Subject: Hand-launched reconnaissance drone

We are a specialist supplier to army reconnaissance units, selling directly and through dealers who also handle repairs. Patrols want to look over the next ridge without a runway or launcher. Please design a fixed-wing reconnaissance drone that one person throws and that lands on its belly in grass. We expect to sell 120 a year.

It must fly level at 12 m/s or slower, so that a throw is enough. Ready to fly it may weigh 4.2 kg, span 2.6 m and measure 1.2 m in length. No packed piece may be longer than 1.2 m. It should stay up for 1.2 hours in cruise on an average of 125 W. Our charging cases take 14.4 V packs. It has to stand a 4 g pull-up and a 10 g belly landing, and work in light rain and wet grass.

It carries our zoom camera: 140 g, body 28 x 44 x 38 mm, two screws 53 mm apart, 12 V and 3 W. The camera must be steadied. It must look straight down, 45° forward and aft, and 60° to either side. The lens must be protected during landing. Our autopilot is a 38 mm square board with M3 holes on a 30.5 mm square.

Units break wings and tails. A soldier must be able to change an outer wing or tail surface in the field with nothing more than hand keys, and dealers should be able to stock these as spares.

Parts and assembly, without the camera, should cost no more than €5,000 per aircraft. Tooling for the whole product should stay below €15,000, because the numbers will not pay for more.

# The design

Places are in millimetres: x to the left, y aft from the spinner's tip, z up from the skids' soles.

**1. What the throw, the pull-up and the landing ask**

At the 4.2 kg limit, 4 g means 4.2 × 9.81 × 4 = 165 N of lift. A 10 g landing puts 412 N into the belly. My working mass target is 3.2 kg, but I size the main load path at the limit.

A wing of 0.50 m² with a lift coefficient of 1.2 stalls at √(2 × 41.2 / (1.225 × 0.50 × 1.2)) = 10.6 m/s. That fixes the area: 2,300 mm span and 225 mm chord. A tapered wing would need a different rib at every station. Constant chord lets two die-cut shapes serve 40 of the 42 foam ribs.

**2. A propeller that survives the belly**

A pusher behind the wing would turn close to the thrower's arm, so the motor goes in the nose. Its axis is about 102 mm above the ground and the 12 × 6 inch propeller has a 152 mm radius, so a fixed propeller would strike. I use folding blades, and the controller brakes the motor so that the airstream folds them.

The 800 rpm/V motor gives 9.55 / 800 × 38 A = 0.45 N·m at the current limit. The propeller needs an estimated 0.4 N·m at 10,000 rpm, or 419 W. At 60% efficiency, static thrust is (2 × 1.225 × 0.0726 × 251²)^⅓ = 22 N, over half the limit weight.

**3. A wing divided where the bending is lower**

One joint in the middle would put the joiner where bending peaks. Two joints at x = ±400 leave a centre section of 800 mm and outer panels of 870 mm with their joiners.

- An outer panel carries 42 N at the 3.2 kg target and 55 N at the limit, centred 340 mm beyond the joint. The 11.9 × 9 mm carbon joiner sees 55 × 340 / 111 = 168 MPa. In the middle it would see over twice that.
- The 14 × 12 mm spar is worst at the wing bolts: about 43,000 N·mm / 124 mm³ = 350 MPa. A tube with mostly lengthwise fibres should carry this, but it needs a proof load.
- Each joiner engages 120 mm per side. A 4 mm pin stops rotation, and a sprung latch holds the panel without tools.

**4. A light wing without moulds**

Moulded laminate skins would need large moulds for several wing sections, which the tooling limit discourages. I bend 0.2 mm polycarbonate film hot and bond it over 2 mm structural foam sheet, on foam ribs 37 and 49 mm apart. For about 1 m² of surface, film weighs 240 g and foam 300 g. The carbon spar takes the bending; the shell holds the shape and takes twist.

**5. A body built round battery, camera and wing**

Two vacuum-formed ASA halves, 1 mm thick, close over plywood frames. Their sides lean in from the seam so that they leave the form. Complicated ends and covers are nylon powder prints, which need no tools. Two skids spread the landing load over about 5,000 mm², under 0.1 MPa, or 0.2 MPa if the rear one lands alone; their 1 mm walls must be checked for that. A keel carries the battery tray down to the front skid.

Four M5 nylon bolts hold the wing to a plywood deck. Lift acts near the front pair, which takes about 75 N per bolt.

The battery can be set anywhere over 28 mm, and two clamped stops then hold it. With 880 g in about 3.7 kg this moves the balance 6.7 mm, or 3% of the chord: from 27% to 30%. I estimate the neutral point at 36%.

**6. A tail clear of the grass**

A conventional tail needs three surfaces, and a low stabiliser would drag in grass. A V-tail needs two panels, each rising at 35°. At 25 m/s and a lift coefficient of 1, each gives 383 Pa × 0.032 m² = 12 N. Together they bend the 20 mm carbon boom at the end of its socket by 20 N × 250 mm, only 25 MPa. The price is little weathercock stability, so the autopilot must damp yaw. Stability with this body must still be calculated; if it falls short, the panels must grow.

**7. Flaps with thin servos**

Film strips hinge all four flaps, with no pins to collect dirt. I take a hinge-moment coefficient of 0.2 at 25 m/s.

| Axis | Needs | Drive gives, rated |
|---|---|---|
| Aileron | 0.10 N·m | 0.4 N·m through a 14 mm arm and 28 mm horn |
| Ruddervator | 0.025 N·m | 0.12 N·m through 12 mm arm and horn |

**8. A camera that turns its face away**

A camera hung below the belly would need long legs or a retracting lift. Instead a ball sits in an opening in the belly and rolls through 180° to land, with its window inside the body. Its lowest point then stays 20 mm above the soles.

Two hollow-shaft gimbal motors drive it directly. A ball of about 200 g that is 1 mm out of balance asks 0.002 N·m, or 0.008 N·m at 4 g; the pitch motor is rated at 0.02 N·m. Roll has 0.03 N·m. A slip ring lets roll turn without twisting cables. Four dampers of 3 N/mm carrying about 330 g give √(12,000 / 0.33) / 2π = 30 Hz, far below the propeller's 167 Hz at full speed.

**9. Power, leads and hoses**

Twelve 21700 cells give 14.4 V × 13.5 Ah = 194 Wh. Cruise uses 125 × 1.2 = 150 Wh and leaves 23%. Current runs through the power board, a removable arming plug and the 60 A controller. Pulling the plug stops the motor but leaves the servos alive.

One plug joins wing and body, and smaller ones sit at the wing joints and tail roots. Tail leads run through the boom. Two hoses run through the ribs from the pitot probe to the airspeed sensor.

**Making**

- Body halves: vacuum-formed and routed ASA.
- Frames, trays, deck, wing end ribs: laser-cut plywood.
- Covers, tail surfaces, skids, gimbal housings: printed PA12 with powder exits where hollow.
- Wing skins and liners: cut flat, bent hot.
- Repeated ribs: die-cut foam; the two servo ribs are laser-cut.
- Propeller yoke, camera yoke, spinner, backplate and trunnion: machined aluminium.
- Bought: carbon tubes, motors, servos, battery, electronics, blades, fasteners.

**Assembly and service**

1. Bond frames, trays, keel and deck; add boom, tail mount and nose.
2. Close the body halves and fit the skids and electronics.
3. Press the trunnion into its bearing while the camera ball is empty, then fit the camera. Raise the gimbal through the belly.
4. Fit the tail, bolt on the centre section, then add its cover and the outer panels.
5. Load the battery, balance with the propeller's weight laid on the nose, clamp the stops and close the hatch. Then fit the propeller and, last of all, the arming plug.

The battery comes out through a snap-on hatch. The autopilot lies under the wing, so reaching it means removing the wing's cover and four bolts.

**Check against the brief**

| Target | Verdict |
|---|---|
| 120 a year | Processes suit it; assembly hours not costed |
| Level flight at 12 m/s | Stall calculated at 10.6 m/s at the mass limit; throw to be tested |
| 4.2 kg | Estimated at 3.7 kg before glue and paint, above my 3.2 kg target; to be weighed |
| Span 2.6 m, length 1.2 m | Met: 2,300 and 1,090 mm |
| Packed pieces 1.2 m | Met: the body is longest, 1,090 mm |
| 1.2 h on 125 W | Energy is sufficient; cruise power to be tested |
| 14.4 V | Met: 4 cells in series at 3.6 V |
| 4 g, 10 g landing | To be tested |
| Light rain, wet grass | To be tested; three of the four frames have drain notches and a gutter runs under the hatch's edge, but the air outlets face up and need a hood |
| Camera and autopilot fit | Met: 28 × 44 × 38 mm body, 53 and 30.5 mm hole spacings, 12 V from the gimbal controller; please confirm the lens hood I assumed |
| Steady picture | To be tested; the pitch motor's torque must be confirmed, and that your camera has an inertial sensor |
| View | Line of sight is clear at 45° fore and aft and 60° sideways, over the window's 23 mm aperture; wide zoom to be tested, as it may catch the opening's edges. Pitch stops under 2° past 45°, too little for steadying there: stop groove and opening must grow |
| Lens protected | Window inside, ball 20 mm above the soles; not shown to hold at 10 g, where 1 mm of imbalance takes nearly all of the roll motor's 0.03 N·m, so balance must be finer; landing to be tested |
| Field changes | Met: outer wings latch, each tail panel has two screws. These are thread-locked, so spares must bring new ones with a dry patch. Dealers can stock each surface complete with servo |
| €5,000, €15,000 tooling | Not costed; served by printed nylon, formed sheet, bought tubes and shared ribs |

The camera cannot see the horizon ahead. I accept that to keep it inside the body.

design.py (build123d, millimetres) builds the pieces and their assembly, and ends with product, the parts list, where each made piece names the folder of its shop programs. Its other words: bodies: what moves as one, the first standing still; joins: how the copies of a body hold; joints: a tree, each at 0 in the pose drawn; stops: copies that meet at the end of a range; loops: pins that close a linkage; cables: drawn only; order: each copy with the way it comes from, and how far; show: about six seconds of the product at work; yearly: how many are made in a year; spec: the ratings, loads, sizes and flows of such a product; drives: what moves each axis; balances: it walks, flies, swims or balances. Part 1 of 4:

FILE: design.py
"""Hand-launched V-tail reconnaissance drone. x runs along the left wing, y aft from the spinner's tip, z up from the skids."""
import functools
import math

from build123d import *


SIDES = (1, -1)  # left, right
PLAY, BOND, PRESS = 0.2, 0.15, 0.02  # on slots and seats; glue line; interference
PLY, TRAY = 3, 2

# Pod: station, half width, belly, back, fullness of the section
POD_ROWS = [(40, 22, 80, 124, 2.0), (115, 50, 51, 143, 2.5), (220, 69, 28, 155, 3.0), (330, 75, 20, 162, 3.3), (440, 75, 19, 165, 3.4),
            (550, 70, 22, 160, 3.2), (680, 58, 44, 149, 2.8), (810, 51, 63, 143, 2.5), (920, 48, 72, 142, 2.4), (1020, 40, 82, 140, 2.2)]
CONE_ROWS = [POD_ROWS[-1], (1042, 36, 86, 139, 2.2), (1062, 30, 92, 136, 2.1), (1078, 21, 99, 131, 2.0), (1087, 11, 107, 124, 2.0), (1090, 3, 113, 118, 2.0)]
WALL, THIN, SEAM_DRAFT = 1.0, 0.8, 0.06
INSIDE = WALL + BOND
COWL_END, HATCH_END, SADDLE_END, SHELL_END, MOUNT_END = 115, 336, 592, 740, POD_ROWS[-1][0]
LAP, SEAM, SADDLE_R = 15, 0.3, 10
DECK_Z, GUTTER = 134, 6
BAY_Y, BAY_LONG, BAY_Z, BAY_R = 456, 124, 50, 16  # camera opening in the belly
INLET_Y, OUTLET_Y, VENT_LONG, VENT_WIDE, VENT_PITCH = 86, 772, 36, 5, 9
FRONT_SKID = [(222, 40), (222, 27), (310, 0), (362, 0), (392, 18), (392, 40)]  # seen from the side; its heel slopes out of the camera's view
REAR_SKID = [(517, 40), (517, 18.5), (560, 0), (600, 0), (628, 33), (628, 40)]  # its sole lies under the rear frame
SKID_WIDE, SKID_WALL, SKID_LIP, SEAM_STRAP, KEEL_WEB = 56, 1.0, 6, 24, 1.5
FRONT_GRIP, REAR_GRIP, FINGER_R, FINGER_DEEP = (326, 348, 370), (558, 580, 602), 11, 4  # finger recesses for the launch

# Plywood skeleton
NOSE_FRAME_Y, MAIN_FRAME_Y, REAR_FRAME_Y, BOOM_FRAME_Y = COWL_END + LAP, 372, 580, 662
BATTERY_TRAY_Z, AVIONICS_TRAY_Z, SHELF_Z, SHELF_WIDE = 60, 106, 132, 34
TRAY_TOP = AVIONICS_TRAY_Z + TRAY
TAB, TAB_X, NOSE_TAB_X, DECK_TAB_X, DRAIN_R = 14, 40, 14, 18, 3
HATCH_HALF = 42
HATCH_WAY = [(20, 146), (35, 174), (HATCH_HALF, 212), (HATCH_HALF, HATCH_END + 10)]
HATCH_DOWELS, FAIRING_DOWELS, DOWEL = [(0, 139), *[(side * 51, HATCH_END - 10) for side in SIDES]], [(side * 51, HATCH_END + 7) for side in SIDES], 4
CLIP_Y, CLIP_WIDE, CLIP_THICK, BARB, CLIP_ROOT_Z = 255, 16, 1.6, 1.2, 147
AIRWAY_X, AIRWAY_Z, AIRWAY = 38, 120, (36, 13)
BOOM_Z, BOOM_D, BOOM_WALL, BOOM_END = 118, 20, 0.7, 830
SOCKET_D, SOCKET_LONG, CROSS_BOLT_Y = 22, 90, 624  # the bolt works in shear, and is only snug

# Battery and electrics
CELL_D, BATTERY_LONG, BATTERY_Y = 22, 146, 236
BATTERY_WIDE, BATTERY_HIGH, BATTERY_Z = 3 * CELL_D, 2 * CELL_D, BATTERY_TRAY_Z + TRAY
BATTERY_TRAVEL = (-7, 21)  # sets the balance from 27% to 30% of the chord; the neutral point lies at 36%
STRAP_YS, STRAP_WIDE, STRAP_THICK = (BATTERY_Y - 18, BATTERY_Y + 46), 16, 1
STOP_LONG, STOP_FOOT, STOP_KEY = 16, 2, 8
STOP_YS = [BATTERY_Y - end * (BATTERY_LONG + STOP_LONG) / 2 for end in SIDES]
STOP_SLOT, LIFTING_LOOP = BATTERY_TRAVEL[1] - BATTERY_TRAVEL[0] + STOP_LONG, (40, 12, 16)
XT60, XT60_NOSE, XT60_DEEP, XT60_GRIP, MR60, MR60_NOSE = (16, 8), (13, 5.6, 7), 14, 15, (22, 8), (19, 5.6, 7)
BATTERY_SOCKET_Y, BATTERY_SOCKET_Z = HATCH_END - 3, 120
ARMING_Y, ARMING_Z, ARMING_X, ARMING_HOLE = MAIN_FRAME_Y - 16, 90, 72, (22, 14)
GIMBAL_LEAD_HOLE, GROMMET, CORE_D, FEED_D = (-25, 562), (12, 5), 1.1, 1.8
MAIN_LEAD_D, PHASE_LEAD_D = 4.4, 3.6  # silicone wire, 12 and 14 AWG
STACK, POST_HIGH = 30.5, 5  # boards: M3 holes on the usual 30.5 square
BOARD, BOARD_Y, BOARD_HOLES_Y, AUTOPILOT_Y = (52, 66, 1.6), 428, 11, 490
TERMINALS, TERMINAL_HOLE = {"battery +": (-14, -27), "motor +": (14, -27), "battery -": (-20, -14), "motor -": (-8.5, -14)}, 3.2  # M3 screw terminals for ring lugs
BOARD_SOCKETS = {"regulator": (20.5, 18.2), "video": (20.5, 2.4), "gimbal": (20.5, 9.6), "autopilot": (0, 28.5)}
FEED_PLUG_HIGH, FEED_BEND = 16.5, 6  # the regulator's JST VH plug, mated; it stands under the wing's lead hole, where its wires have room to bend
UNITS = {"esc": ((46, 240, BATTERY_Z), (12, 58, 28)), "regulator": ((54, 454, TRAY_TOP), (18, 32, 8)), "video": ((50, 540, TRAY_TOP), (26, 40, 10)),
         "telemetry": ((-50, 457, TRAY_TOP), (26, 44, 10)), "receiver": ((-48, 542, TRAY_TOP), (18, 32, 7)),
         "gimbal": ((0, 540, TRAY_TOP), (36, 24, 5)), "gnss": ((0, 624, SHELF_Z + TRAY), (32, 32, 6))}  # place, size

# Propeller: along its axis, forward from the motor's face
MOTOR_FACE, DOWN_THRUST, PROP_CLOCK = (0, 48, 102), 2, 72
MOTOR_D, MOTOR_LONG, MOTOR_SHAFT, SHAFT_OUT = 35, 48, 5, 19
MOTOR_HOLES = [(9.5, 0), (-9.5, 0), (0, 12.5), (0, -12.5)]  # M3 on the 19 x 25 cross of 35 mm motors
BULKHEAD_D, BULKHEAD_THICK, BULKHEAD_BORE, COOLING_HOLE, COOLING_R = 42, 3, 9, 6, 14
GUARD_X, GUARD_ENDS = 21.4, (60, 104)  # wall between the phase leads and the turning can
YOKE_Z, YOKE_THICK, YOKE_WIDE, YOKE_LONG, YOKE_BORE, YOKE_CORNER = 14, 8, 14, 63, 8.1, 1
PIVOT_R, FORK_R, ROOT_WIDE, PIVOT_PIN = 27, 22.5, 8, 3  # 8 mm roots and 3 mm bolts of folding blades
ROOT_PLAY, PIVOT_HOLE, PIVOT_BOLT_LONG = 0.3, 3.1, 19
PROP_R, PROP_PITCH, FOLD, CONING = 152, 152, 68, 4  # 12 x 6 inch; under thrust a blade leans forward, clear of its stop
DROOPS = (0, 19)
BLADE_ROWS = [(34, 7, 5), (48, 15, 3.6), (70, 23, 2.8), (100, 24, 2.2), (130, 18, 1.5), (146, 11, 1.0), (PROP_R, 4, 0.6)]  # radius, chord, thickness
SPINNER_R, SPINNER_BACK, SPINNER_BAND, SPINNER_TIP, SPINNER_NOSE_R, SPINNER_ARC = 22.5, 6.5, 13, 47, 4, 48
BACKPLATE_R, BACKPLATE_THICK, COLLET_D = 21, 3, 8
BACKPLATE_RIM, BACKPLATE_TAPER = 1.5, (9, 18)  # it thins to its rim between these radii
SPINNER_ROOM = [(BACKPLATE_R + 0.3, SPINNER_BACK), (BACKPLATE_R, SPINNER_BACK + 0.3), (BACKPLATE_R, YOKE_Z), (20, YOKE_Z), (19, 23), (15.5, 31), (10, 39)]
SPINNER_SEAT, SPINNER_COUNTERBORE, COLLET_END = 43, 6, 30

# Wing: y from the leading edge, z from the flat underside. Corners of the section, each with its radius
SPAN, CHORD, WING_Y, JOINT_X, TIP_X = 2300, 225, 352, 400, 1040
UPPER = [(CHORD, 0.5, 0), (116.5, 26.3, 400), (45, 26.3, 180), (10.5, 19, 38), (0, 9.6, 4), (0, 7.3, 0)]
LOWER = [UPPER[-1], (0, 4.6, 3), (7.5, 1.7, 25), (36, 0, 400), (CHORD, 0, 0)]
BACK_SLOPE = (UPPER[1][1] - UPPER[0][1]) / (CHORD - UPPER[1][0])
TIP_ROWS = [(TIP_X, 1, 0, 0), (1075, 0.97, 3, 3), (1105, 0.87, 12, 10), (1128, 0.7, 30, 18), (1143, 0.48, 56, 25), (SPAN / 2, 0.24, 86, 30)]  # x, share of the chord, leading edge, underside
SKIN, CORE_INSET, LINER, LINER_END, CORE_END, NOSE_TAPE = 0.2, 0.25, 2, 208, 216, (22, 14)  # the tape reaches so far above and below
NOTCH = (8, 8)  # in the trailing edge, to each side of a joint
RIB, RIB_INSET, RIB_END, CENTRE_BAYS, PANEL_BAYS = 2, CORE_INSET + LINER + 0.05, 198, 9, 13
SPAR_AT, SPAR_D, JOINER_D, JOINER_LONG, SPAR_IN_TIP = (63, 13), 14, 12, 240, 20
BOX, BOX_Y, BOX_WALL, POCKET_R = (128, 138), 101, 1.2, 5  # centre box
BOX_OPENING = (BOX[0] + PLAY, BOX[1] + 1)
CENTRE_RIBS = [(BOX[0] + RIB) / 2 + k * (JOINT_X - PLY - BOX[0] / 2) / CENTRE_BAYS for k in range(CENTRE_BAYS)]
PANEL_RIBS = [JOINT_X + k * (TIP_X - JOINT_X) / PANEL_BAYS for k in range(1, PANEL_BAYS)]
BOLTS, BOLT_SEAT, BOLT_WELL = [(x, y) for y in (45, 158) for x in (40, -40)], 8, 11
ANTENNAS, ANTENNA_D, ANTENNA_HIGH, SMA, THUMB_Y, PAD_D, PAD_Z = [(56, 84), (-56, 84)], 16, 24, 6.35, 80, 10, 26.6
LEAD_HOLE_Y, LEAD_HOLE, AIRSPEED_AT, AIRSPEED = 109, (70, 54), (21, THUMB_Y + BOX_WALL / 2, 12), (18, 22, 8)
WING_PLUG_AT, WING_PLUG, WING_PLUG_NOSE = (0, 120, 6), (40, 10), (36, 7, 5)  # between wing and pod
PLUG_AT, PLUG, PLUG_NOSE, PLUG_LONG, PLUG_BED = (96, 12), (16, 7), (13, 4.6, 5), 10, 0.5  # at the wing joints; they float in a bed of silicone
PIN_AT, PIN_D, PIN_LONG, PIN_OUT, BUSH_D = (147, 8), 4, 40, 24, 6  # the pin enters before latch and plug
LATCH_Y, LATCH_Z, LATCH_WIDE, LATCH_THICK, LATCH_BARB, RELEASE_X, RELEASE_D = 132, 5, 12, 3, 1.4, JOINT_X - 15, 18
PITOT_X, PITOT_Z, PITOT_D, PITOT_ENDS, HOSE_Y, HOSE_HOLE = 230, -7, 5, (-112, 88), 102, 14  # the static holes stand 0.4 chord ahead of the wing
AILERON_X, AILERON_LONG, HINGE_Y, HINGE_GAP, AILERON_BEVEL = 825, 426, 169, 1.2, 16
AILERON_ROOT = AILERON_X - AILERON_LONG / 2 - 2
HINGE_Z = UPPER[0][1] + BACK_SLOPE * (CHORD - HINGE_Y)
REAR_SPAR, STRIP_WIDE, STRIP_THICK = 1.5, 18, 0.1
LINER_BAY = HINGE_Y - HINGE_GAP - REAR_SPAR - PLAY

# Tail: x along the panel from the point of the V, z square to it
TAIL_Z, TAIL_RISE = 96, 35
TAIL_ROOT, TAIL_TIP = (60, 832, 166), (316, 960, 82)  # x, leading edge, chord
TAIL_FOIL, TAIL_EDGE = [(0.03, 0.023), (0.12, 0.041), (0.3, 0.05), (0.55, 0.04)], 0.005  # shares of the chord
TAIL_CAP = [(304, 1), (310, 0.92), (314, 0.75), (TAIL_TIP[0], 0.5)]
STUB_X, FLAP_END, FLAP_GAP, TAIL_HINGE, FLAP_BEVEL, TAIL_HORN_X = 64, 301, 1.5, 0.7, 24, 76
TANG_Y, TANG, TANG_SCREWS = 896, (28, 52, 7), [(58, 877), (58, 893)]
TAIL_PLUG, TAIL_PLUG_NOSE, TAIL_PLUG_LONG = (10, 5), (8, 3.2, 4), 8  # at the tail roots
TAIL_SPAR_D, TAIL_SPAR_AT, TAIL_SPAR_LONG, TAIL_WEB, TAIL_RIBS, TAIL_LEAD_Y = 4, 0.46, 230, 1.4, (170, 245), 858
CONE_SCREWS = [(27, 111), (-27, 111)]

# Servos and linkages. A servo: along its shaft, wide, thick, shaft from the near side, arm
WING_SERVO, TAIL_SERVO, CASE_X = (35, 30, 10, 8, 14), (26, 23, 8, 6, 12), 3.5
WING_SERVO_Z, FRAME, FRAME_RIM, FRAME_HIGH, SERVO_LEAD_Y = 5.1, (64, 42), 3, 11.2, 8
ROD_SPAN, ROD_D, ROD_THREAD, CLEVIS_LONG, CLEVIS_FORK, CLEVIS_WIDE, CLEVIS_GAP = 66, 2, 9, 17, 10, 5, 1.8
CLEVIS_PIN, CLEVIS_THREAD, CLEVIS_SHOULDER = 2, 1.6, (CLEVIS_WIDE + CLEVIS_GAP) / 2
ROD_LONG = ROD_SPAN - 2 * (CLEVIS_FORK + 1)
HORN_THICK, HORN_HIGH, HORN_EYE, TAIL_HORN_HIGH = 1.5, 14, 2.05, 12
HORN_FOOT, HORN_FLANGE, HORN_FLANGE_Y = [(10, -HORN_HIGH - 5), (26, -HORN_HIGH - 3)], (26, 30, 1.4), 21
SERVO_PLAY, SERVO_TAPE = 0.3, (20, 20, 0.1)

# Gimbal, about the middle of the ball
BALL_Z, BALL_R, BALL_WALL, CHEEK, BALL_SPLIT = 58, 38, 1.4, 31, 16
ARM_X, LINK_Y, LINK_THICK, LINK_HIGH, LINK_FILLET, LINK_END_R = 32, 44, 3, 24, 7, 8
ROLL_MOTOR, PITCH_MOTOR, HOLLOW_SHAFT = (35, 16, 13, 8), (28, 12, 8.5, 6), 5.1  # diameter, length, radius of the stator's and of the rotor's screws
BASE_Y = LINK_Y + LINK_THICK + ROLL_MOTOR[1]
CRADLE_X, CRADLE_YS, CRADLE_ARM, CRADLE_TUBE, CRADLE_SEAT, GIMBAL_DAMPER, SLIP_RING = 44, (-28, 52), 2.4, 16, 4.5, (10, 10), (12.5, 12)
CRADLE_RIB_X, POWDER_HOLE = 16.3, 5
CRADLE_Z = AVIONICS_TRAY_Z - BALL_Z - GIMBAL_DAMPER[1]
BASE_SCREWS = [(side * CRADLE_X, y) for y in CRADLE_YS for side in SIDES]  # round the gimbal's centre of mass
BEARING, BEARING_SEAT, BEARING_FLOAT = (10, 19, 5), 19.05, 0.5  # 6800; it finds its place along the seat, and its bond cures after all screws are tight
MOTOR_PILOT, MOTOR_SEAT = (10, 0.8), (PITCH_MOTOR[0] + 0.05, 4)  # centre the pitch motor in the yoke and in the ball: diameter, depth
TRUNNION_PILOT, TRUNNION_FLANGE, TRUNNION_BORE, TRUNNION_SCREW_R, LEAD_IN = 12, 22, 6, 8.5, 0.3
TRUNNION_STEPS = [(BEARING[0] + 0.01, LINK_THICK + ARM_X - CHEEK + BEARING[2]), (TRUNNION_PILOT - 0.04, LINK_THICK + ARM_X - CHEEK)]  # diameter, end: journal and pilot
STOP_PIN_R, STOP_PIN_D, LINK_LEAD_Y, LINK_LEAD_D, PITCH_RANGE = 14, 2.5, 30, 6, (-45, 45)
WINDOW_D, WINDOW_THICK, WINDOW_Z, APERTURE, GASKET_THICK, GASKET_SQUEEZE = 29, 2, -31, 23, 3, 1  # keeps spray off the lens; the ball itself breathes
CAMERA_SCREWS, CAP_SCREWS = [(0, 26.5), (0, -26.5)], [(20, 21), (-20, -21)]

M2_CLEAR, M3_CLEAR, M5_CLEAR, INSERT_D, PILOT, TAPPING_CLEAR = 2.4, 3.4, 5.5, 4, 1.75, 2.5
UP = (Align.CENTER, Align.CENTER, Align.MIN)
DOWN = (Align.CENTER, Align.CENTER, Align.MAX)


def sin(degrees):
    return math.sin(math.radians(degrees))


def cos(degrees):
    return math.cos(math.radians(degrees))


def tan(degrees):
    return math.tan(math.radians(degrees))


def block(xs, ys, zs):
    """A box between two values on each axis."""
    return Solid.make_box(*(abs(b - a) for a, b in (xs, ys, zs)), Plane((min(xs), min(ys), min(zs))))


def rod(d, start, end):
    """A cylinder from one point to another."""
    way = Vector(end) - Vector(start)
    return Solid.make_cylinder(d / 2, way.length, Plane(start, z_dir=way))


def circle_of(radius, count, first=0):
    return [(radius * cos(first + k * 360 / count), radius * sin(first + k * 360 / count)) for k in range(count)]


def station(y):
    """The plane across the pod at y; it faces forward."""
    return Plane.XZ.offset(-y)


def other_hand(part):
    return mirror(part, Plane.YZ)


def both_sides(place):
    """A place on the left, and its image on the right."""
    left = Plane(place)
    return [place, Plane(*(Vector(-v.X, v.Y, v.Z) for v in (left.origin, left.x_dir, left.z_dir))).location]


# Places

THRUST = Plane(MOTOR_FACE, (1, 0, 0), (0, -cos(DOWN_THRUST), -sin(DOWN_THRUST))).location
HUB = THRUST * Rot(0, 0, PROP_CLOCK)
PIVOTS = [HUB * Rot(0, 0, a) * Pos(PIVOT_R, 0, YOKE_Z + YOKE_THICK / 2) for a in (0, 180)]
WING = Location((0, WING_Y, DECK_Z))
BACK = Location((0, HINGE_Y, HINGE_Z), (-math.degrees(math.atan(BACK_SLOPE)), 0, 0))  # on the wing's back at the hinge line
TAILS = {side: Location((0, 0, TAIL_Z), (0, -side * TAIL_RISE, 0)) for side in SIDES}
BALL = Location((0, BAY_Y, BALL_Z))
ROLL = Plane((0, BASE_Y, 0), (1, 0, 0), (0, -1, 0)).location
PITCH = Plane((ARM_X, 0, 0), (0, 1, 0), (-1, 0, 0)).location
TRUNNION = Plane((-ARM_X - LINK_THICK, 0, 0), (0, 1, 0), (1, 0, 0)).location
LEAD_BUSHES = [ROLL * Location((0, 0, ROLL_MOTOR[1] + LINK_THICK), (180, 0, 0)), PITCH * Pos(LINK_LEAD_Y, 0, -LINK_THICK), TRUNNION * Pos(LINK_LEAD_Y, 0)]
BATTERY_SOCKET = Plane((0, BATTERY_SOCKET_Y, BATTERY_SOCKET_Z), (1, 0, 0), (0, -1, 0)).location
ARMING = Plane((ARMING_X, ARMING_Y, ARMING_Z), (0, 1, 0), (1, 0, 0)).location
STOPS = [Location((0, y, 0), (0, 0, turn)) for y, turn in zip(STOP_YS, (0, 180))]
ESC_FRONT, ESC_REAR = (Plane((0, end * UNITS["esc"][1][1] / 2, UNITS["esc"][1][2] / 2), (0, 0, 1), (0, end, 0)).location for end in (-1, 1))
WING_SOCKET = Location(WING_PLUG_AT, (180, 0, 0))
STACK_HOLES = [(a * STACK / 2, b * STACK / 2) for a in SIDES for b in SIDES]
BOARD_POSTS = [(x, BOARD_Y + BOARD_HOLES_Y + y) for x, y in STACK_HOLES]
AUTOPILOT_POSTS = [(x, AUTOPILOT_Y + y) for x, y in STACK_HOLES]


def tail_point(x, along, high=0.0):
    """A point of the left tail panel; along and high are shares of the chord at x."""
    share = (x - TAIL_ROOT[0]) / (TAIL_TIP[0] - TAIL_ROOT[0])
    lead, chord = (a + (b - a) * share for a, b in zip(TAIL_ROOT[1:], TAIL_TIP[1:]))
    return Vector(x, lead + along * chord, high * chord)


def tail_back(along):
    """Half the thickness of the tail's flat rear part."""
    start, high = TAIL_FOIL[-1]
    return high + (TAIL_EDGE - high) * (along - start) / (1 - start)


def tail_hinge(side):
    """On a ruddervator's hinge line at its horn: x along the hinge, y aft."""
    a, b = (Vector(side * p.X, p.Y, p.Z) for p in (tail_point(x, TAIL_HINGE, tail_back(TAIL_HINGE)) for x in (TAIL_HORN_X, FLAP_END)))
    way = (b - a).normalized() * side
    return Plane(a, way, Vector(0, 0, 1) - way * way.Z).location


def tail_strip():
    """The middle of the left ruddervator's hinge strip, on the panel's flat rear part."""
    root, tip, edge = (tail_point(x, along, tail_back(along)) for x, along in ((TAIL_HORN_X, TAIL_HINGE), (FLAP_END, TAIL_HINGE), (FLAP_END, 1)))
    return Plane((root + tip) / 2, tip - root, (tip - root).cross(edge - tip)).location


def linkage(hinge, eye, shaft_z, arm, case_x, case_y):
    """Places of servo, arm, rod and horn in the plane square to a hinge; the case lies toward case_x and case_y."""
    climb = eye - shaft_z - arm
    shaft_y = -math.sqrt(ROD_SPAN ** 2 - climb ** 2)
    shaft = hinge * Pos(0, shaft_y, shaft_z)
    link = shaft * Pos(0, 0, arm) * Rot(math.degrees(math.asin(climb / ROD_SPAN)), 0, 0)
    return {"hinge": hinge, "shaft": shaft, "horn": hinge * Pos(0, 0, eye), "arm": shaft * Rot(0, 0, 90 - 90 * case_x),
            "case": shaft * Plane((0, 0, 0), (case_x, 0, 0), (0, 0, case_x * case_y)).location,
            "rod": link * Pos(0, ROD_SPAN / 2, 0), "ends": [link * Rot(0, 90 - 90 * case_x, 0) * end for end in (Pos(), Location((0, ROD_SPAN, 0), (180, 0, 0)))]}


def aileron_linkage(side, on=Location()):
    hinge = on * Location((side * AILERON_X, HINGE_Y, HINGE_Z), (0, 180, 0))
    return linkage(hinge, HINGE_Z + HORN_HIGH, HINGE_Z - WING_SERVO_Z, WING_SERVO[4], side, -1)


def tail_linkage(side, on=Location()):
    return linkage(on * tail_hinge(side), TAIL_HORN_HIGH, -tail_hinge(side).position.Z, TAIL_SERVO[4], side, 1)


LINKS = [aileron_linkage(side, WING) for side in SIDES] + [tail_linkage(side, TAILS[side]) for side in SIDES]
SERVO_Y = aileron_linkage(1)["shaft"].position.Y
FRAME_AT = (AILERON_X - WING_SERVO[0] / 2, SERVO_Y + WING_SERVO[3] - WING_SERVO[1] / 2)
FRAME_SCREWS = [(side * (FRAME[0] / 2 - FRAME_RIM - 3.5), 0) for side in SIDES]
FULL_RIBS = [x for x in PANEL_RIBS if x < AILERON_ROOT]
SERVO_RIB = min(PANEL_RIBS, key=lambda x: abs(x - FRAME_AT[0]))
SHORT_RIBS = [x for x in PANEL_RIBS if x > AILERON_ROOT and x != SERVO_RIB]
TAIL_CASE = tail_linkage(1)["case"]
FAIRING_SCREWS = [(-9.5, -2, 9.6), (10.5, 40, 8)]
TAIL_COVER_SCREWS, TAIL_COVER_SEAT = [(-7.5, 9), (CASE_X + TAIL_SERVO[0] + 3.5, 9)], -5.3


# Pod

def pod_outline(y, half, low, high, power, inset):
    """One section of the pod; both halves lean in from the seam for their draft."""
    middle, half, tall = (low + high) / 2, half - inset, (high - low) / 2 - inset
    turns = range(-90, 91, 15)
    reach = [(abs(cos(a)) ** power + abs(sin(a)) ** power) ** (-1 / power) for a in turns]
    flank = [(half * r * cos(a), middle + tall * r * sin(a) * (1 - SEAM_DRAFT * r * cos(a))) for r, a in zip(reach, turns)]
    return Wire([Edge.make_spline([Vector(side * x, y, z) for x, z in flank], parameters=list(range(len(flank)))) for side in SIDES])


@functools.cache
def pod_body(inset):
    return Solid.make_loft([pod_outline(*row, inset) for row in POD_ROWS])


def pod_length(inset, start, end, above=-10):
    return (pod_body(inset) & block((-100, 100), (start, end), (above, 200))).solid()


def pod_room(plane, inset=INSIDE):
    """The inside of the pod where a plane cuts it, in that plane's coordinates."""
    return plane.to_local_coords((pod_body(inset) & Face.make_rect(SPAN, SPAN, plane)).face())


def shell_openings():
    """Seen from the side: the saddle for hatch and wing, and the camera opening."""
    with BuildSketch(Plane.YZ) as openings:
        with Locations((SADDLE_END, DECK_Z)):
            RectangleRounded(SADDLE_END, 80, SADDLE_R, align=(Align.MAX, Align.MIN))
        with Locations((BAY_Y, 0)):
            RectangleRounded(BAY_LONG, 2 * BAY_Z, BAY_R)
    return openings.sketch


@functools.cache
def pod_half():
    with BuildPart() as half:
        add(pod_length(0, COWL_END, SHELL_END))
        add(pod_body(WALL), mode=Mode.SUBTRACT)
        split(bisect_by=Plane.YZ.offset(0.08))
        extrude(shell_openings(), 100, mode=Mode.SUBTRACT)
    return half.part


def make_left_pod_half():
    with BuildPart() as half:
        add(pod_half())
        with BuildSketch(Plane(ARMING)):  # for the arming plug
            SlotOverall(*ARMING_HOLE)
        extrude(amount=10, both=True, mode=Mode.SUBTRACT)
    return half.part


def make_right_pod_half():
    return other_hand(pod_half())


def vent_slots(y, z, count):
    with BuildSketch(Plane((0, y, z))) as slots:
        with GridLocations(VENT_PITCH, 1, count, 1):
            SlotOverall(VENT_LONG, VENT_WIDE, rotation=90)
    return slots.sketch


def make_nose_cowl():
    with BuildPart() as cowl:
        add(pod_length(0, 0, COWL_END - SEAM))
        add(pod_length(INSIDE, COWL_END - 3, NOSE_FRAME_Y))
        add(pod_length(WALL, MOTOR_FACE[1] + 2, COWL_END - 4), mode=Mode.SUBTRACT)
        add(pod_length(INSIDE + WALL, COWL_END - 8, NOSE_FRAME_Y + 1), mode=Mode.SUBTRACT)
        add(pod_body(WALL / 2) & block((GUARD_X, GUARD_X + THIN), GUARD_ENDS, (0, 200)))
        split(bisect_by=Plane(THRUST).offset(BULKHEAD_THICK + 2), keep=Keep.BOTTOM)
        with Locations(THRUST * Pos(0, 0, BULKHEAD_THICK)):  # thrust pulls the bulkhead against this lip
            Cylinder((BULKHEAD_D + PLAY) / 2, 10, align=DOWN, mode=Mode.SUBTRACT)
            Cylinder(BULKHEAD_D / 2 - 2.5, 10, mode=Mode.SUBTRACT)
        extrude(vent_slots(INLET_Y, 0, 3), MOTOR_FACE[2], mode=Mode.SUBTRACT)  # cooling inlets
    return cowl.part


def dowel_posts(places):
    return [rod(DOWEL + 2, (x, y, DECK_Z - 5), (x, y, 176)) for x, y in places]


def dowel_peg():
    with BuildPart() as peg:
        Cylinder(DOWEL / 2, PLY + 1, align=DOWN)
        chamfer(peg.edges().sort_by(Axis.Z)[0], 0.8)
    return peg.part


def make_hatch():
    stem, under = HATCH_HALF - 0.1, DECK_Z - PLY
    stems = [block((side * (stem - CLIP_THICK), side * stem), (CLIP_Y - CLIP_WIDE / 2, CLIP_Y + CLIP_WIDE / 2), (under, 176)) for side in SIDES]
    rib = block((-stem + 0.5, stem - 0.5), (CLIP_Y - 1, CLIP_Y + 1), (CLIP_ROOT_Z, 176))
    with BuildPart() as hatch:
        add(pod_length(0, COWL_END + SEAM, HATCH_END - SEAM, DECK_Z))
        add(pod_body(WALL).cut(*dowel_posts(HATCH_DOWELS), *stems, rib), mode=Mode.SUBTRACT)
        with Locations(*[(x, y, DECK_Z) for x, y in HATCH_DOWELS]):
            add(dowel_peg())
        with BuildSketch(station(CLIP_Y)):  # ramps that catch under the deck and let go to a pull of 20 N
            Polygon((stem - CLIP_THICK, DECK_Z), (stem - CLIP_THICK, under - 5.5), (stem - 0.8, under - 5.5), (stem + BARB, under - BARB - 0.5),
                    (stem + BARB, under - BARB), (stem, under), (stem, DECK_Z), align=None)
            mirror(about=Plane.YZ)
        extrude(amount=CLIP_WIDE / 2, both=True)
        with BuildSketch(Plane.YZ):  # finger grip
            with Locations(Location((CLIP_Y, 159.6), 4)):
                SlotOverall(26, 6)
        extrude(amount=1.5, both=True)
    return hatch.part


def make_wing_fairing():
    thumb, seat = (0, WING_Y + THUMB_Y), DECK_Z + PAD_Z
    bare_wing = extrude(WING * (Plane.YZ * wing_section(-PLAY - THIN)), 100, both=True) - pod_body(0.1)
    with BuildPart() as gutter:  # laps under the hatch, and sheds rain beyond the hatch way
        add(pod_length(WALL + SEAM, HATCH_END - GUTTER, HATCH_END + 3, DECK_Z + 1))
        add(pod_length(WALL / 2, HATCH_END + 1, HATCH_END + 2.5, DECK_Z + 2))
        add(pod_body(WALL + SEAM + WALL), mode=Mode.SUBTRACT)
    with BuildPart() as fairing:
        add(pod_length(0, HATCH_END, SADDLE_END + 5))
        add(pod_body(WALL).cut(*dowel_posts(FAIRING_DOWELS)), mode=Mode.SUBTRACT)
        with BuildSketch(Plane.YZ):
            with Locations((SADDLE_END - SEAM, DECK_Z)):
                RectangleRounded(SADDLE_END, 80, SADDLE_R + SEAM, align=(Align.MAX, Align.MIN))
            with Locations((WING_Y, DECK_Z)):
                add(wing_section(-PLAY), mode=Mode.SUBTRACT)
                with Locations((-PLAY, -1)):
                    Rectangle(CHORD / 2, UPPER[-1][1] + 1, align=Align.MIN, mode=Mode.SUBTRACT)
        extrude(amount=100, both=True, mode=Mode.INTERSECT)
        for back in bare_wing.faces().filter_by(lambda face: face.normal_at().Z > 0.9):  # no feather edge where it meets the wing
            extrude(back.moved(Pos(0, 0, 0.5)), 2, dir=(0, 0, -1), mode=Mode.SUBTRACT)
        add(gutter)
        with Locations(*[(x, y, DECK_Z) for x, y in FAIRING_DOWELS]):
            add(dowel_peg())
        with Locations((*thumb, seat)):
            Cylinder(7, 5, align=UP)
            Hole(M3_CLEAR / 2)
    return fairing.part


def skid_body(outline, grip, wall):
    with BuildPart() as shoe:
        with BuildSketch(Plane.YZ):
            Polygon(*outline, align=None)
            if wall:
                offset(amount=-wall, kind=Kind.INTERSECTION)
        extrude(amount=SKID_WIDE / 2 - wall, both=True)
        with Locations(*[(side * (SKID_WIDE / 2 + FINGER_R - FINGER_DEEP), y) for side in SIDES for y in grip]):
            Cylinder(FINGER_R + wall, 100, mode=Mode.SUBTRACT)
    return shoe.part


def skid(outline, grip):
    rib = block((-SKID_WALL / 2, SKID_WALL / 2), (0, SHELL_END), (0, 50))
    flanges = pod_length(-BOND - SKID_WALL, outline[0][0] - 1, outline[-1][0] + 1).cut(*[block((side * 5, side * (SKID_WIDE / 2 - 7)), (0, SHELL_END), (0, 50)) for side in SIDES])
    with BuildPart() as shoe:
        add(skid_body(outline, grip, 0))
        add(skid_body(outline, grip, SKID_WALL).cut(rib, flanges), mode=Mode.SUBTRACT)
        add(pod_body(-BOND), mode=Mode.SUBTRACT)
        add([rod(4, (side * 12, outline[3][0], 3.5), (side * 12, outline[-1][0], 3.5)) for side in SIDES], mode=Mode.SUBTRACT)  # drains
    return shoe.part


def make_front_skid():
    return skid(FRONT_SKID, FRONT_GRIP)


def make_rear_skid():
    (y, z), edge = REAR_SKID[1], BAY_Y + BAY_LONG / 2 - BOND
    with BuildPart() as shoe:
        add(skid(REAR_SKID, REAR_GRIP))
        with BuildSketch(Plane.YZ):  # the ramp runs on up past the edge of the camera opening
            Polygon((y - SKID_LIP, z + SKID_LIP), (edge, z - 0.2), (edge, z + SKID_LIP + 1), (y - SKID_LIP, z + SKID_LIP + 1), align=None)
        extrude(amount=SKID_WIDE / 2, both=True)
    return shoe.part


def seam_strap(ends, heights):
    with BuildPart() as strap:
        add(pod_body(INSIDE) & block((-SEAM_STRAP / 2, SEAM_STRAP / 2), ends, heights))
        add(pod_body(INSIDE + WALL), mode=Mode.SUBTRACT)
    return strap.part


def make_keel():
    """The front seam strap, with a web that carries the battery tray down to the skid."""
    ends = (NOSE_FRAME_Y + PLY + BOND, MAIN_FRAME_Y - BOND)
    with BuildPart() as keel:
        add(pod_body(INSIDE + WALL / 2) & block((-KEEL_WEB / 2, KEEL_WEB / 2), ends, (0, BATTERY_TRAY_Z)))
        add(block((-4, 4), ends, (BATTERY_TRAY_Z - WALL, BATTERY_TRAY_Z)))
        with BuildSketch(Plane.YZ):
            with Locations(*[(y + sum(BATTERY_TRAVEL) / 2, BATTERY_TRAY_Z) for y in STOP_YS]):
                RectangleRounded(STOP_SLOT + 2, 11, 1)
            with Locations(*[(y, BATTERY_TRAY_Z) for y in STRAP_YS]):
                RectangleRounded(STRAP_WIDE + 4, 7, 1)
            with Locations((298, 40)), GridLocations(26, 1, 5, 1):
                Circle(8)
        extrude(amount=5, both=True, mode=Mode.SUBTRACT)
        with Locations(Location((0, sum(STRAP_YS) / 2, BATTERY_TRAY_Z))):
            Cone(DOWEL / 2, DOWEL / 2 - 0.3, TRAY - PLAY, align=UP)
        add(seam_strap(ends, (0, BATTERY_TRAY_Z)))
    return keel.part


def make_belly_seam_strap():
    return seam_strap((BAY_Y + BAY_LONG / 2, SHELL_END - LAP - SEAM), (0, BOOM_Z))


def make_back_seam_strap():
    return seam_strap((SADDLE_END, SHELL_END - LAP - SEAM), (BOOM_Z, 200))


# Skeleton

def tab_slots(*rows):
    """Slots for a pair of tabs; each row is x, underside and thickness."""
    with BuildSketch() as slots:
        for x, z, thick in rows:
            with Locations(*{(side * x, z + thick / 2) for side in SIDES}):
                Rectangle(TAB + PLAY, thick + PLAY)
    return slots.sketch


def floor_outline(z, front, rear, front_tabs, rear_tabs):
    """A floor that fills the pod at height z between two frames, with its tabs."""
    with BuildSketch() as floor:
        add(pod_room(Plane.XY.offset(z)))
        with Locations((0, (front + PLY + rear) / 2)):
            Rectangle(200, rear - front - PLY, mode=Mode.INTERSECT)
        with Locations(*[(side * x, y + PLY / 2) for x, y in ((front_tabs, front), (rear_tabs, rear)) for side in SIDES]):
            Rectangle(TAB, PLY)
    return floor.sketch


def drained(y, straps=()):
    """A frame's outline, with a notch at the keel for rain to run out, and one over each seam strap."""
    room = pod_room(station(y))
    seams = {"belly": (0, room.bounding_box().min.Y), "back": (0, room.bounding_box().max.Y)}
    with BuildSketch() as outline:
        add(room)
        for seam in straps:
            with Locations(seams[seam]):
                Rectangle(SEAM_STRAP + 2 * PLAY, SEAM_STRAP, mode=Mode.SUBTRACT)
        if straps:
            add(pod_room(station(y), INSIDE + WALL + 0.05))
        with Locations(seams["belly"]):
            Circle(DRAIN_R, mode=Mode.SUBTRACT)
    return outline.sketch


def make_nose_frame():
    with BuildPart() as frame:
        with BuildSketch(station(NOSE_FRAME_Y)):
            add(pod_room(station(NOSE_FRAME_Y)))
            add(tab_slots((NOSE_TAB_X, BATTERY_TRAY_Z, TRAY), (NOSE_TAB_X, DECK_Z - PLY, PLY)), mode=Mode.SUBTRACT)
            with Locations((0, 98)):  # the motor and its cooling air pass here
                RectangleRounded(80, 56, 20, mode=Mode.SUBTRACT)
        extrude(amount=-PLY)
    return frame.part


def make_main_frame():
    """With the avionics tray and the rear frame it walls the camera's well off from the electrics."""
    with BuildPart() as frame:
        with BuildSketch(station(MAIN_FRAME_Y)):
            add(drained(MAIN_FRAME_Y))
            Rectangle(200, 2 * (DECK_Z - PLY), mode=Mode.INTERSECT)
            with Locations(*[(side * DECK_TAB_X, DECK_Z - PLY) for side in SIDES]):
                Rectangle(TAB, 2 * (PLY - PLAY))
            add(tab_slots((TAB_X, BATTERY_TRAY_Z, TRAY), (TAB_X, AVIONICS_TRAY_Z, TRAY)), mode=Mode.SUBTRACT)
            with Locations(*[(side * AIRWAY_X, AIRWAY_Z) for side in SIDES]):
                SlotOverall(*AIRWAY, mode=Mode.SUBTRACT)
            with Locations((0, BATTERY_SOCKET_Z)):
                Rectangle(XT60[0] + 3 + PLAY, XT60[1] + 3 + PLAY, mode=Mode.SUBTRACT)
        extrude(amount=-PLY)
    return frame.part


def make_rear_frame():
    with BuildPart() as frame:
        with BuildSketch(station(REAR_FRAME_Y)):
            add(drained(REAR_FRAME_Y + PLY, ["belly"]))
            add(tab_slots((TAB_X, AVIONICS_TRAY_Z, TRAY), (TAB_X, DECK_Z - PLY, PLY), (0, SHELF_Z, TRAY)), mode=Mode.SUBTRACT)
            with Locations(*[(side * AIRWAY_X, AIRWAY_Z) for side in SIDES]):
                SlotOverall(*AIRWAY, mode=Mode.SUBTRACT)
            with Locations((0, BOOM_Z)):
                Circle((SOCKET_D + PLAY) / 2, mode=Mode.SUBTRACT)
            with Locations((0, SHELF_Z + TRAY - PLAY)):  # the GNSS module slides out here
                RectangleRounded(36, 13, 1.5, align=(Align.CENTER, Align.MIN), mode=Mode.SUBTRACT)
        extrude(amount=-PLY)
    return frame.part


def make_boom_frame():
    with BuildPart() as frame:
        with BuildSketch(station(BOOM_FRAME_Y)):
            add(drained(BOOM_FRAME_Y + PLY, ["belly", "back"]))
            add(tab_slots((0, SHELF_Z, TRAY)), mode=Mode.SUBTRACT)
            with Locations((0, BOOM_Z)):
                Circle((SOCKET_D + PLAY) / 2, mode=Mode.SUBTRACT)
            with Locations(*[(side * 32, BOOM_Z) for side in SIDES]):
                Circle(13, mode=Mode.SUBTRACT)
            with Locations((0, 75)):
                SlotOverall(92, 46, mode=Mode.SUBTRACT)
        extrude(amount=-PLY)
    return frame.part


def make_deck():
    """Rim of the hatch and seat of the wing."""
    with BuildPart() as deck:
        with BuildSketch(Plane.XY.offset(DECK_Z)):
            add(floor_outline(DECK_Z, NOSE_FRAME_Y, REAR_FRAME_Y, NOSE_TAB_X, TAB_X))
            with BuildSketch(mode=Mode.SUBTRACT) as way:
                Polygon(*HATCH_WAY, *[(-x, y) for x, y in reversed(HATCH_WAY)], align=None)
                with Locations((0, (MAIN_FRAME_Y + PLY + REAR_FRAME_Y) / 2)):
                    Rectangle(60, REAR_FRAME_Y - MAIN_FRAME_Y - 20)
                with Locations((0, WING_Y + BOX_Y)):
                    Rectangle(104, 84)
                fillet(way.vertices(), 5)
            add(tab_slots((DECK_TAB_X, MAIN_FRAME_Y, PLY)), mode=Mode.SUBTRACT)
            with Locations((0, REAR_FRAME_Y - 31)):
                RectangleRounded(96, 42, 8, mode=Mode.SUBTRACT)
            with Locations((0, MAIN_FRAME_Y - 11)):
                SlotOverall(96, 12, mode=Mode.SUBTRACT)
            with Locations(*HATCH_DOWELS, *FAIRING_DOWELS):
                Circle(DOWEL / 2 + PLAY, mode=Mode.SUBTRACT)
            with Locations(*[(x, WING_Y + y) for x, y in BOLTS]):  # barrels of M5 tee nuts
                Circle(3.3, mode=Mode.SUBTRACT)
        extrude(amount=-PLY)
    return deck.part


def make_battery_tray():
    with BuildPart() as tray:
        with BuildSketch(Plane.XY.offset(BATTERY_TRAY_Z)):
            add(floor_outline(BATTERY_TRAY_Z, NOSE_FRAME_Y, MAIN_FRAME_Y, NOSE_TAB_X, TAB_X))
            with Locations(*[(side * (BATTERY_WIDE / 2 + 1.5), y) for side in SIDES for y in STRAP_YS]):
                SlotOverall(STRAP_WIDE + 4, 3, rotation=90, mode=Mode.SUBTRACT)
            with Locations(*[(0, y + sum(BATTERY_TRAVEL) / 2) for y in STOP_YS]):
                SlotOverall(STOP_SLOT, STOP_KEY + PLAY, rotation=90, mode=Mode.SUBTRACT)
            with Locations((0, sum(STRAP_YS) / 2)):  # the keel's peg
                Circle((DOWEL + PLAY) / 2, mode=Mode.SUBTRACT)
            with Locations(*[(side * 39, 333) for side in SIDES]):
                RectangleRounded(38, 52, 10, mode=Mode.SUBTRACT)
        extrude(amount=TRAY)
    return tray.part


def make_avionics_tray():
    with BuildPart() as tray:
        with BuildSketch(Plane.XY.offset(AVIONICS_TRAY_Z)):
            add(floor_outline(TRAY_TOP, MAIN_FRAME_Y, REAR_FRAME_Y, TAB_X, TAB_X))
            with Locations(*BOARD_POSTS, *AUTOPILOT_POSTS, *[(x, BAY_Y + y) for x, y in BASE_SCREWS]):
                Circle(M3_CLEAR / 2, mode=Mode.SUBTRACT)
            with Locations(GIMBAL_LEAD_HOLE):
                Circle(GROMMET[0] / 2, mode=Mode.SUBTRACT)
        extrude(amount=TRAY)
    return tray.part


def make_gnss_shelf():
    with BuildPart() as shelf:
        with BuildSketch(Plane((0, (REAR_FRAME_Y + PLY + BOOM_FRAME_Y) / 2, SHELF_Z))):
            RectangleRounded(SHELF_WIDE, SHELF_WIDE, 3)
            Rectangle(TAB + 4, BOOM_FRAME_Y - REAR_FRAME_Y - PLY)
            Rectangle(TAB, BOOM_FRAME_Y - REAR_FRAME_Y + PLY)
        extrude(amount=TRAY)
    return shelf.part


def tube(outside, bore, length, lead_in=0.0):
    with BuildPart() as piece:
        with BuildSketch():
            Circle(outside / 2)
            Circle(bore / 2, mode=Mode.SUBTRACT)
        extrude(amount=length)
        if lead_in:
            chamfer(piece.edges().filter_by(GeomType.CIRCLE), lead_in)
    return piece.part


def cross_drilled(outside, bore, length):
    with BuildPart() as piece:
        add(tube(outside, bore, length))
        with Locations((0, 0, CROSS_BOLT_Y - REAR_FRAME_Y)):
            Cylinder(M3_CLEAR / 2, 2 * outside, rotation=(0, 90, 0), mode=Mode.SUBTRACT)
    return piece.part


def make_boom_socket():
    return cross_drilled(SOCKET_D, BOOM_D + PLAY, SOCKET_LONG)


def make_boom():
    return cross_drilled(BOOM_D, BOOM_D - 2 * BOOM_WALL, BOOM_END - REAR_FRAME_Y)


def make_battery_stop():
    with BuildPart() as stop:
        with BuildSketch(Plane.YZ):
            Polygon((-STOP_LONG / 2, 0), (STOP_LONG / 2, 0), (STOP_LONG / 2, 18), (STOP_LONG / 2 - 2.5, 18), (-STOP_LONG / 2, STOP_FOOT), align=None)
        extrude(amount=16, both=True)
        add(block((-14, 14), (-STOP_LONG, STOP_LONG / 2 - 2.5), (STOP_FOOT, 20)), mode=Mode.SUBTRACT)
        Hole(M3_CLEAR / 2)
    return stop.part


def make_stop_slider():
    """Runs keyed in the tray's slot; the stop's screw clamps the tray between the two."""
    with BuildPart() as slider:
        with BuildSketch():
            RectangleRounded(22, STOP_LONG, 3)
        extrude(amount=-4)
        with BuildSketch():
            SlotOverall(STOP_LONG, STOP_KEY - PLAY, rotation=90)
        extrude(amount=TRAY - 0.5)
        with Locations(Location((0, 0, -4), (180, 0, 0))):
            CounterBoreHole(M3_CLEAR / 2, INSERT_D / 2, 4)
    return slider.part


def make_plug_holder():
    with BuildPart() as holder:
        with BuildSketch(Plane(ARMING)):
            RectangleRounded(XT60[0] + 4, XT60[1] + 4, 1.5)
            with Locations((MAIN_FRAME_Y - ARMING_Y, 0)):
                Rectangle(2, 24, align=(Align.MAX, Align.CENTER))
                Rectangle(7, 8, align=(Align.MAX, Align.CENTER))
        extrude(amount=-XT60_DEEP - 1.5)
        with Locations(ARMING):
            Box(XT60[0] + PLAY, XT60[1] + PLAY, XT60_DEEP, align=DOWN, mode=Mode.SUBTRACT)
            Box(XT60[0] - 2, XT60[1] - 2, 2 * XT60_DEEP, align=DOWN, mode=Mode.SUBTRACT)
    return holder.part


def make_socket_holder():
    """Brings the battery's socket forward into the hatch way; its flange bears on the back of the main frame."""
    long = MAIN_FRAME_Y + PLY - BATTERY_SOCKET_Y
    with BuildPart() as holder:
        Box(XT60[0] + 3, XT60[1] + 3, long, align=DOWN)
        chamfer(holder.faces().sort_by(Axis.Z)[-1].edges(), 0.5)
        with Locations((0, 0, -long)):
            Box(XT60[0] + 10, XT60[1] + 10, 1.5, align=DOWN)
        Box(XT60[0] + PLAY, XT60[1] + PLAY, XT60_DEEP, align=DOWN, mode=Mode.SUBTRACT)
        Box(XT60[0] - 2, XT60[1] + PLAY, 2 * long, align=DOWN, mode=Mode.SUBTRACT)
    return holder.part


# Propeller drive

def make_motor_bulkhead():
    with BuildPart() as bulkhead:
        with BuildSketch():
            Circle(BULKHEAD_D / 2)
            Circle(BULKHEAD_BORE / 2, mode=Mode.SUBTRACT)
            with Locations(*MOTOR_HOLES):
                Circle(M3_CLEAR / 2, mode=Mode.SUBTRACT)
            with PolarLocations(COOLING_R, 4, 45):
                Circle(COOLING_HOLE / 2, mode=Mode.SUBTRACT)
        extrude(amount=BULKHEAD_THICK)
    return bulkhead.part


def make_motor_stator():
    with BuildPart() as stator:
        Cylinder(MOTOR_D / 2, 9, align=DOWN)
        chamfer(stator.edges().sort_by(Axis.Z)[-1], 1.5)
        Cylinder(14, MOTOR_LONG - 9, align=DOWN)
        Hole(MOTOR_SHAFT / 2 + 0.03)
        with Locations(*MOTOR_HOLES):
            Hole(1.5, 7)
        with PolarLocations(COOLING_R - 1, 4, 45):
            Hole(2.5, 6)
    return stator.part


def make_motor_rotor():
    with BuildPart() as rotor:
        with Locations((0, 0, -MOTOR_LONG)):
            Cylinder(MOTOR_D / 2, MOTOR_LONG - 9.3, align=UP)
        chamfer(rotor.edges().sort_by(Axis.Z)[0], 2)
        Cylinder(14.3, MOTOR_LONG - 8.7, align=DOWN, mode=Mode.SUBTRACT)
        with PolarLocations(10, 6):
            Hole(3)
        add(rod(MOTOR_SHAFT, (0, 0, -MOTOR_LONG), (0, 0, SHAFT_OUT)))
        add(rod(7.5, (0, 0, 0.1), (0, 0, 0.8)))  # circlip
    return rotor.part


def make_collet():
    seat, shank = YOKE_Z - BACKPLATE_THICK, COLLET_D / 2 - 0.015
    with BuildPart() as collet:
        with BuildSketch(Plane.XZ):
            Polygon((MOTOR_SHAFT / 2, 5), (5, 5), (5, 6.5), (7, 6.5), (8, 9), (8, seat), (shank, seat), (shank, COLLET_END), (1.5, COLLET_END),
                    (1.5, COLLET_END - 9), (0, COLLET_END - 9), (0, SHAFT_OUT), (MOTOR_SHAFT / 2, SHAFT_OUT), align=None)
        revolve()
        Box(0.6, 12, 6.5, align=UP, mode=Mode.SUBTRACT)
    return collet.part


def make_propeller_yoke():
    with BuildPart() as yoke:
        with BuildSketch() as plan:
            Rectangle(YOKE_LONG, YOKE_WIDE)
            with PolarLocations(FORK_R, 2):
                Rectangle(YOKE_LONG, ROOT_WIDE + ROOT_PLAY, align=(Align.MIN, Align.CENTER), mode=Mode.SUBTRACT)
            fillet(plan.vertices().filter_by(lambda v: abs(v.X) > PIVOT_R), YOKE_CORNER)
            fillet(plan.vertices().filter_by(lambda v: abs(v.X) < PIVOT_R), 1.6)
        extrude(amount=YOKE_THICK)
        Hole(YOKE_BORE / 2)
        with Locations(*[Location((side * PIVOT_R, 0, YOKE_THICK / 2), (90, 0, 0)) for side in SIDES]):
            Hole(PIVOT_HOLE / 2)
    return yoke.part


def make_propeller_blade():
    """Open, about its pin. One heel meets the yoke just past open, the other when it is folded."""
    heel, reach = 145, (PIVOT_R - FORK_R) / cos(35)
    with BuildPart() as blade:
        for radius, chord, thick in BLADE_ROWS:
            with BuildSketch(Plane.YZ.offset(radius - PIVOT_R)):
                Ellipse(chord / 2, thick / 2, rotation=math.degrees(math.atan(PROP_PITCH / (2 * math.pi * radius))))
        loft()
        with BuildSketch(Plane.XZ):
            Circle(3)
            Rectangle(8, 6, align=(Align.MIN, Align.CENTER))
        extrude(amount=ROOT_WIDE / 2, both=True)
        with BuildSketch(Plane.XZ):
            with Locations(Rot(0, 0, heel - CONING), Rot(0, 0, FOLD - heel)):
                Polygon((0, -2.8), (reach - 1.5, -1.4), (reach, 0), (reach - 1.5, 1.4), (0, 2.8), align=None)
        extrude(amount=2.3, both=True)
        Cylinder(PIVOT_PIN / 2 + 0.04, ROOT_WIDE, rotation=(90, 0, 0), mode=Mode.SUBTRACT)
    return blade.part

def make_backplate():
    """Centres the spinner on the collet, and seats it against the pull of its screw."""
    with BuildPart() as plate:
        Cylinder(BACKPLATE_R - 0.02, BACKPLATE_RIM, align=DOWN)
        chamfer(plate.edges().sort_by(Axis.Z)[-1], LEAD_IN)
        with Locations((0, 0, -BACKPLATE_RIM)):
            Cone(*BACKPLATE_TAPER, BACKPLATE_THICK - BACKPLATE_RIM, align=DOWN)
        Hole(COLLET_D / 2)
    return plate.part


def make_spinner():
    with BuildPart() as spinner:
        with BuildSketch(Plane.XZ):
            with BuildLine():
                flank = RadiusArc((SPINNER_NOSE_R, SPINNER_TIP), (SPINNER_R, SPINNER_BAND), SPINNER_ARC)
                Polyline(flank @ 1, (SPINNER_R, SPINNER_BACK), *SPINNER_ROOM, (0, SPINNER_ROOM[-1][1]), (0, SPINNER_TIP), flank @ 0)
            make_face()
        revolve()
        with Locations((0, 0, SPINNER_TIP)):
            CounterBoreHole(M3_CLEAR / 2, SPINNER_COUNTERBORE / 2, SPINNER_TIP - SPINNER_SEAT)
        Box(YOKE_LONG, YOKE_WIDE + 2 * PLAY, YOKE_Z + YOKE_THICK + 2 * PLAY, align=UP, mode=Mode.SUBTRACT)
    return spinner.part


# Wing

def contour(corners, inset=0.0):
    """Straights and arcs along rounded corners, moved inward by inset."""
    points = [Vector(u, v) for u, v, _ in corners]
    ways = [(b - a).normalized() for a, b in zip(points, points[1:])]
    inward = [Vector(-way.Y, way.X) * inset for way in ways]
    edges, last = [], points[0] + inward[0]
    for k in range(1, len(points) - 1):
        leg = corners[k][2] * tan(ways[k - 1].get_angle(ways[k]) / 2)
        start, end = points[k] - ways[k - 1] * leg + inward[k - 1], points[k] + ways[k] * leg + inward[k]
        edges += [Edge.make_line(last, start), Edge.make_tangent_arc(start, ways[k - 1], end)]
        last = end
    return [*edges, Edge.make_line(last, points[-1] + inward[-1])]


def wing_section(inset=0.0, end=CHORD):
    """The wing's section, made smaller by inset and cut off square at end."""
    top = end + inset * math.sin(math.atan(BACK_SLOPE))
    edges = contour([(top, UPPER[0][1] + BACK_SLOPE * (CHORD - top), 0), *UPPER[1:-1], *LOWER[1:-1], (end, 0, 0)], inset)
    return Face(Wire([*edges, Edge.make_line(edges[-1] @ 1, edges[0] @ 0)]))


def on_back(x, y):
    """The plane that touches the wing's back at x, y."""
    edge = next(e for e in contour(UPPER) if (e @ 1).X <= y)
    point = edge.find_intersection_points(Axis((y, 0, 0), (0, 1, 0)))[0]
    way = edge.tangent_at(point)
    return Plane((x, point.X, point.Y), (1, 0, 0), (0, way.Y, -way.X))


def cut_short(corners, start, end):
    """The part of a contour between two places along the chord, each on a straight."""
    def at(y):
        a, b = next((a, b) for a, b in zip(corners, corners[1:]) if min(a[0], b[0]) < y < max(a[0], b[0]))
        return y, a[1] + (b[1] - a[1]) * (y - a[0]) / (b[0] - a[0]), 0

    return [at(start), *[corner for corner in corners if min(start, end) < corner[0] < max(start, end)], at(end)]


# The wing is a hollow shell on ribs: a skin on a liner of structural PMI foam sheet, 150 kg/m3. A bead of epoxy closes nose and trailing edge
UPPER_LINER, LOWER_LINER = cut_short(UPPER, LINER_END, 1.4), cut_short(LOWER, 2, CORE_END)
NOSE = [*cut_short(UPPER, NOSE_TAPE[0], 1)[:-1], UPPER[-2], LOWER[1], *cut_short(LOWER, 1, NOSE_TAPE[1])[1:]]


def skin(corners, start, end, inset=0.0, thick=SKIN):
    outer, inner = contour(corners, inset), contour(corners, inset + thick)
    with BuildPart() as sheet:
        with BuildSketch(Plane.YZ.offset(start)):
            add(Face(Wire([*outer, *inner, Edge.make_line(outer[0] @ 0, inner[0] @ 0), Edge.make_line(outer[-1] @ 1, inner[-1] @ 1)])))
        extrude(amount=end - start)
    return sheet.part


def joint_notches():
    with BuildPart() as notches:
        with BuildSketch(), Locations(*[(side * JOINT_X, CHORD) for side in SIDES]):
            Polygon((NOTCH[0], 0), (0, NOTCH[1]), (-NOTCH[0], 0), (0, -NOTCH[1]), align=None)
        extrude(amount=5, both=True)
    return notches.part


BACK_HOLES = [*[(x, y, BOLT_WELL + 1) for x, y in BOLTS], *[(x, y, PAD_D + 1) for x, y in (*ANTENNAS, (0, THUMB_Y))]]
BELLY_HOLES = [(RELEASE_X, LATCH_Y, RELEASE_D), (-RELEASE_X, LATCH_Y, RELEASE_D), (PITOT_X, HOSE_Y, HOSE_HOLE)]


def make_centre_wing_upper_liner():
    with BuildPart() as liner:
        add(skin(UPPER_LINER, PLY - JOINT_X, JOINT_X - PLY, CORE_INSET, LINER))
        for x, y, d in BACK_HOLES:
            with Locations(on_back(x, y)):
                Hole(d / 2, 2 * LINER)
    return liner.part


def make_centre_wing_lower_liner():
    with BuildPart() as liner:
        add(skin(LOWER_LINER, PLY - JOINT_X, JOINT_X - PLY, CORE_INSET, LINER))
        with BuildSketch():
            with Locations((0, BOX_Y)):
                RectangleRounded(*BOX_OPENING, POCKET_R)
            for x, y, d in BELLY_HOLES:
                with Locations((x, y)):
                    Circle(d / 2)
        extrude(amount=2 * LINER, mode=Mode.SUBTRACT)
    return liner.part


def nose_tape(length):
    """Laps the seam of the skins round the leading edge."""
    return skin(NOSE, SEAM - length / 2, length / 2 - SEAM, -STRIP_THICK, STRIP_THICK)


def make_centre_nose_tape():
    return nose_tape(2 * JOINT_X)


def make_panel_nose_tape():
    return nose_tape(TIP_X - JOINT_X)


def make_centre_wing_upper_skin():
    with BuildPart() as sheet:
        add(skin(UPPER, SEAM - JOINT_X, JOINT_X - SEAM))
        add(joint_notches(), mode=Mode.SUBTRACT)
        for x, y, d in BACK_HOLES:
            with Locations(on_back(x, y)):
                Hole(d / 2, 2)
    return sheet.part


def make_centre_wing_lower_skin():
    with BuildPart() as sheet:
        add(skin(LOWER, SEAM - JOINT_X, JOINT_X - SEAM))
        add(joint_notches(), mode=Mode.SUBTRACT)
        with BuildSketch():
            for x, y, d in BELLY_HOLES:
                with Locations((x, y)):
                    Circle(d / 2)
            with Locations(*BOLTS):
                Circle(BOLT_WELL / 2 + 2)
            with Locations((0, LEAD_HOLE_Y)):
                RectangleRounded(*LEAD_HOLE, POCKET_R)
        extrude(amount=2, both=True, mode=Mode.SUBTRACT)
    return sheet.part


def make_centre_box():
    """Leads the spar's load into the four wing bolts, and carries antennas, fairing, airspeed sensor and socket."""
    pads = [*ANTENNAS, (0, THUMB_Y)]
    with BuildPart() as box:
        with BuildSketch():
            with Locations((0, BOX_Y)):
                RectangleRounded(*BOX, POCKET_R)
                RectangleRounded(BOX[0] - 2 * BOX_WALL, BOX[1] - 2 * BOX_WALL, POCKET_R - BOX_WALL, mode=Mode.SUBTRACT)
                with GridLocations(2 * BOLTS[0][0], 1, 2, 1):
                    Rectangle(2.4, BOX[1] - BOX_WALL)
            with Locations((0, THUMB_Y)):
                Rectangle(BOX[0] - BOX_WALL, BOX_WALL)
            with Locations(*BOLTS):
                Circle(BOLT_WELL / 2 + 1.5)
            for x, y in pads:
                with Locations((x, y)):
                    Rectangle(2, y - SPAR_AT[0], align=(Align.CENTER, Align.MAX))
        extrude(amount=30)
        add(rod(SPAR_D + 2.6, (-BOX[0] / 2, *SPAR_AT), (BOX[0] / 2, *SPAR_AT)))
        extrude(Plane.YZ * wing_section(CORE_INSET, CORE_END), BOX[0], both=True, mode=Mode.INTERSECT)
        add(skin(UPPER_LINER, -BOX[0], BOX[0], 0, RIB_INSET), mode=Mode.SUBTRACT)
        with Locations(*BOLTS):  # feet that stand on the deck
            Cylinder(BOLT_WELL / 2 + 1.5, BOLT_SEAT, align=UP)
        with Locations(*[(x, y, PAD_Z) for x, y in pads]):
            Cylinder(PAD_D / 2, 9, align=DOWN)
        with Locations(*[(x, y, 30) for x, y in BOLTS]):
            CounterBoreHole(M5_CLEAR / 2, BOLT_WELL / 2, 30 - BOLT_SEAT)
        with Locations(*ANTENNAS):
            Hole((SMA + BOND) / 2)
        with Locations((0, THUMB_Y, PAD_Z)):
            Hole(INSERT_D / 2, 7)
        with BuildSketch(Plane.YZ):
            with Locations(SPAR_AT):
                Circle((SPAR_D + PLAY) / 2)
            with Locations((HOSE_Y, 11)):  # leads and hoses
                SlotOverall(24, 12)
            with Locations((137, 9)):
                SlotOverall(22, 9)
        extrude(amount=BOX[0], both=True, mode=Mode.SUBTRACT)
        with BuildSketch(Plane(WING_PLUG_AT)):  # collar of the socket
            Rectangle(WING_PLUG[0] + 4, WING_PLUG[1] + 4)
            Rectangle(2 * BOLTS[0][0], 4)
            Rectangle(WING_PLUG[0] + PLAY, WING_PLUG[1] + PLAY, mode=Mode.SUBTRACT)
        extrude(amount=5)
    return box.part


def aileron_bay(front):
    """The cut-out for the left aileron, from front to the trailing edge."""
    return block((AILERON_ROOT, SPAN), (front, CHORD + 1), (-1, 30))
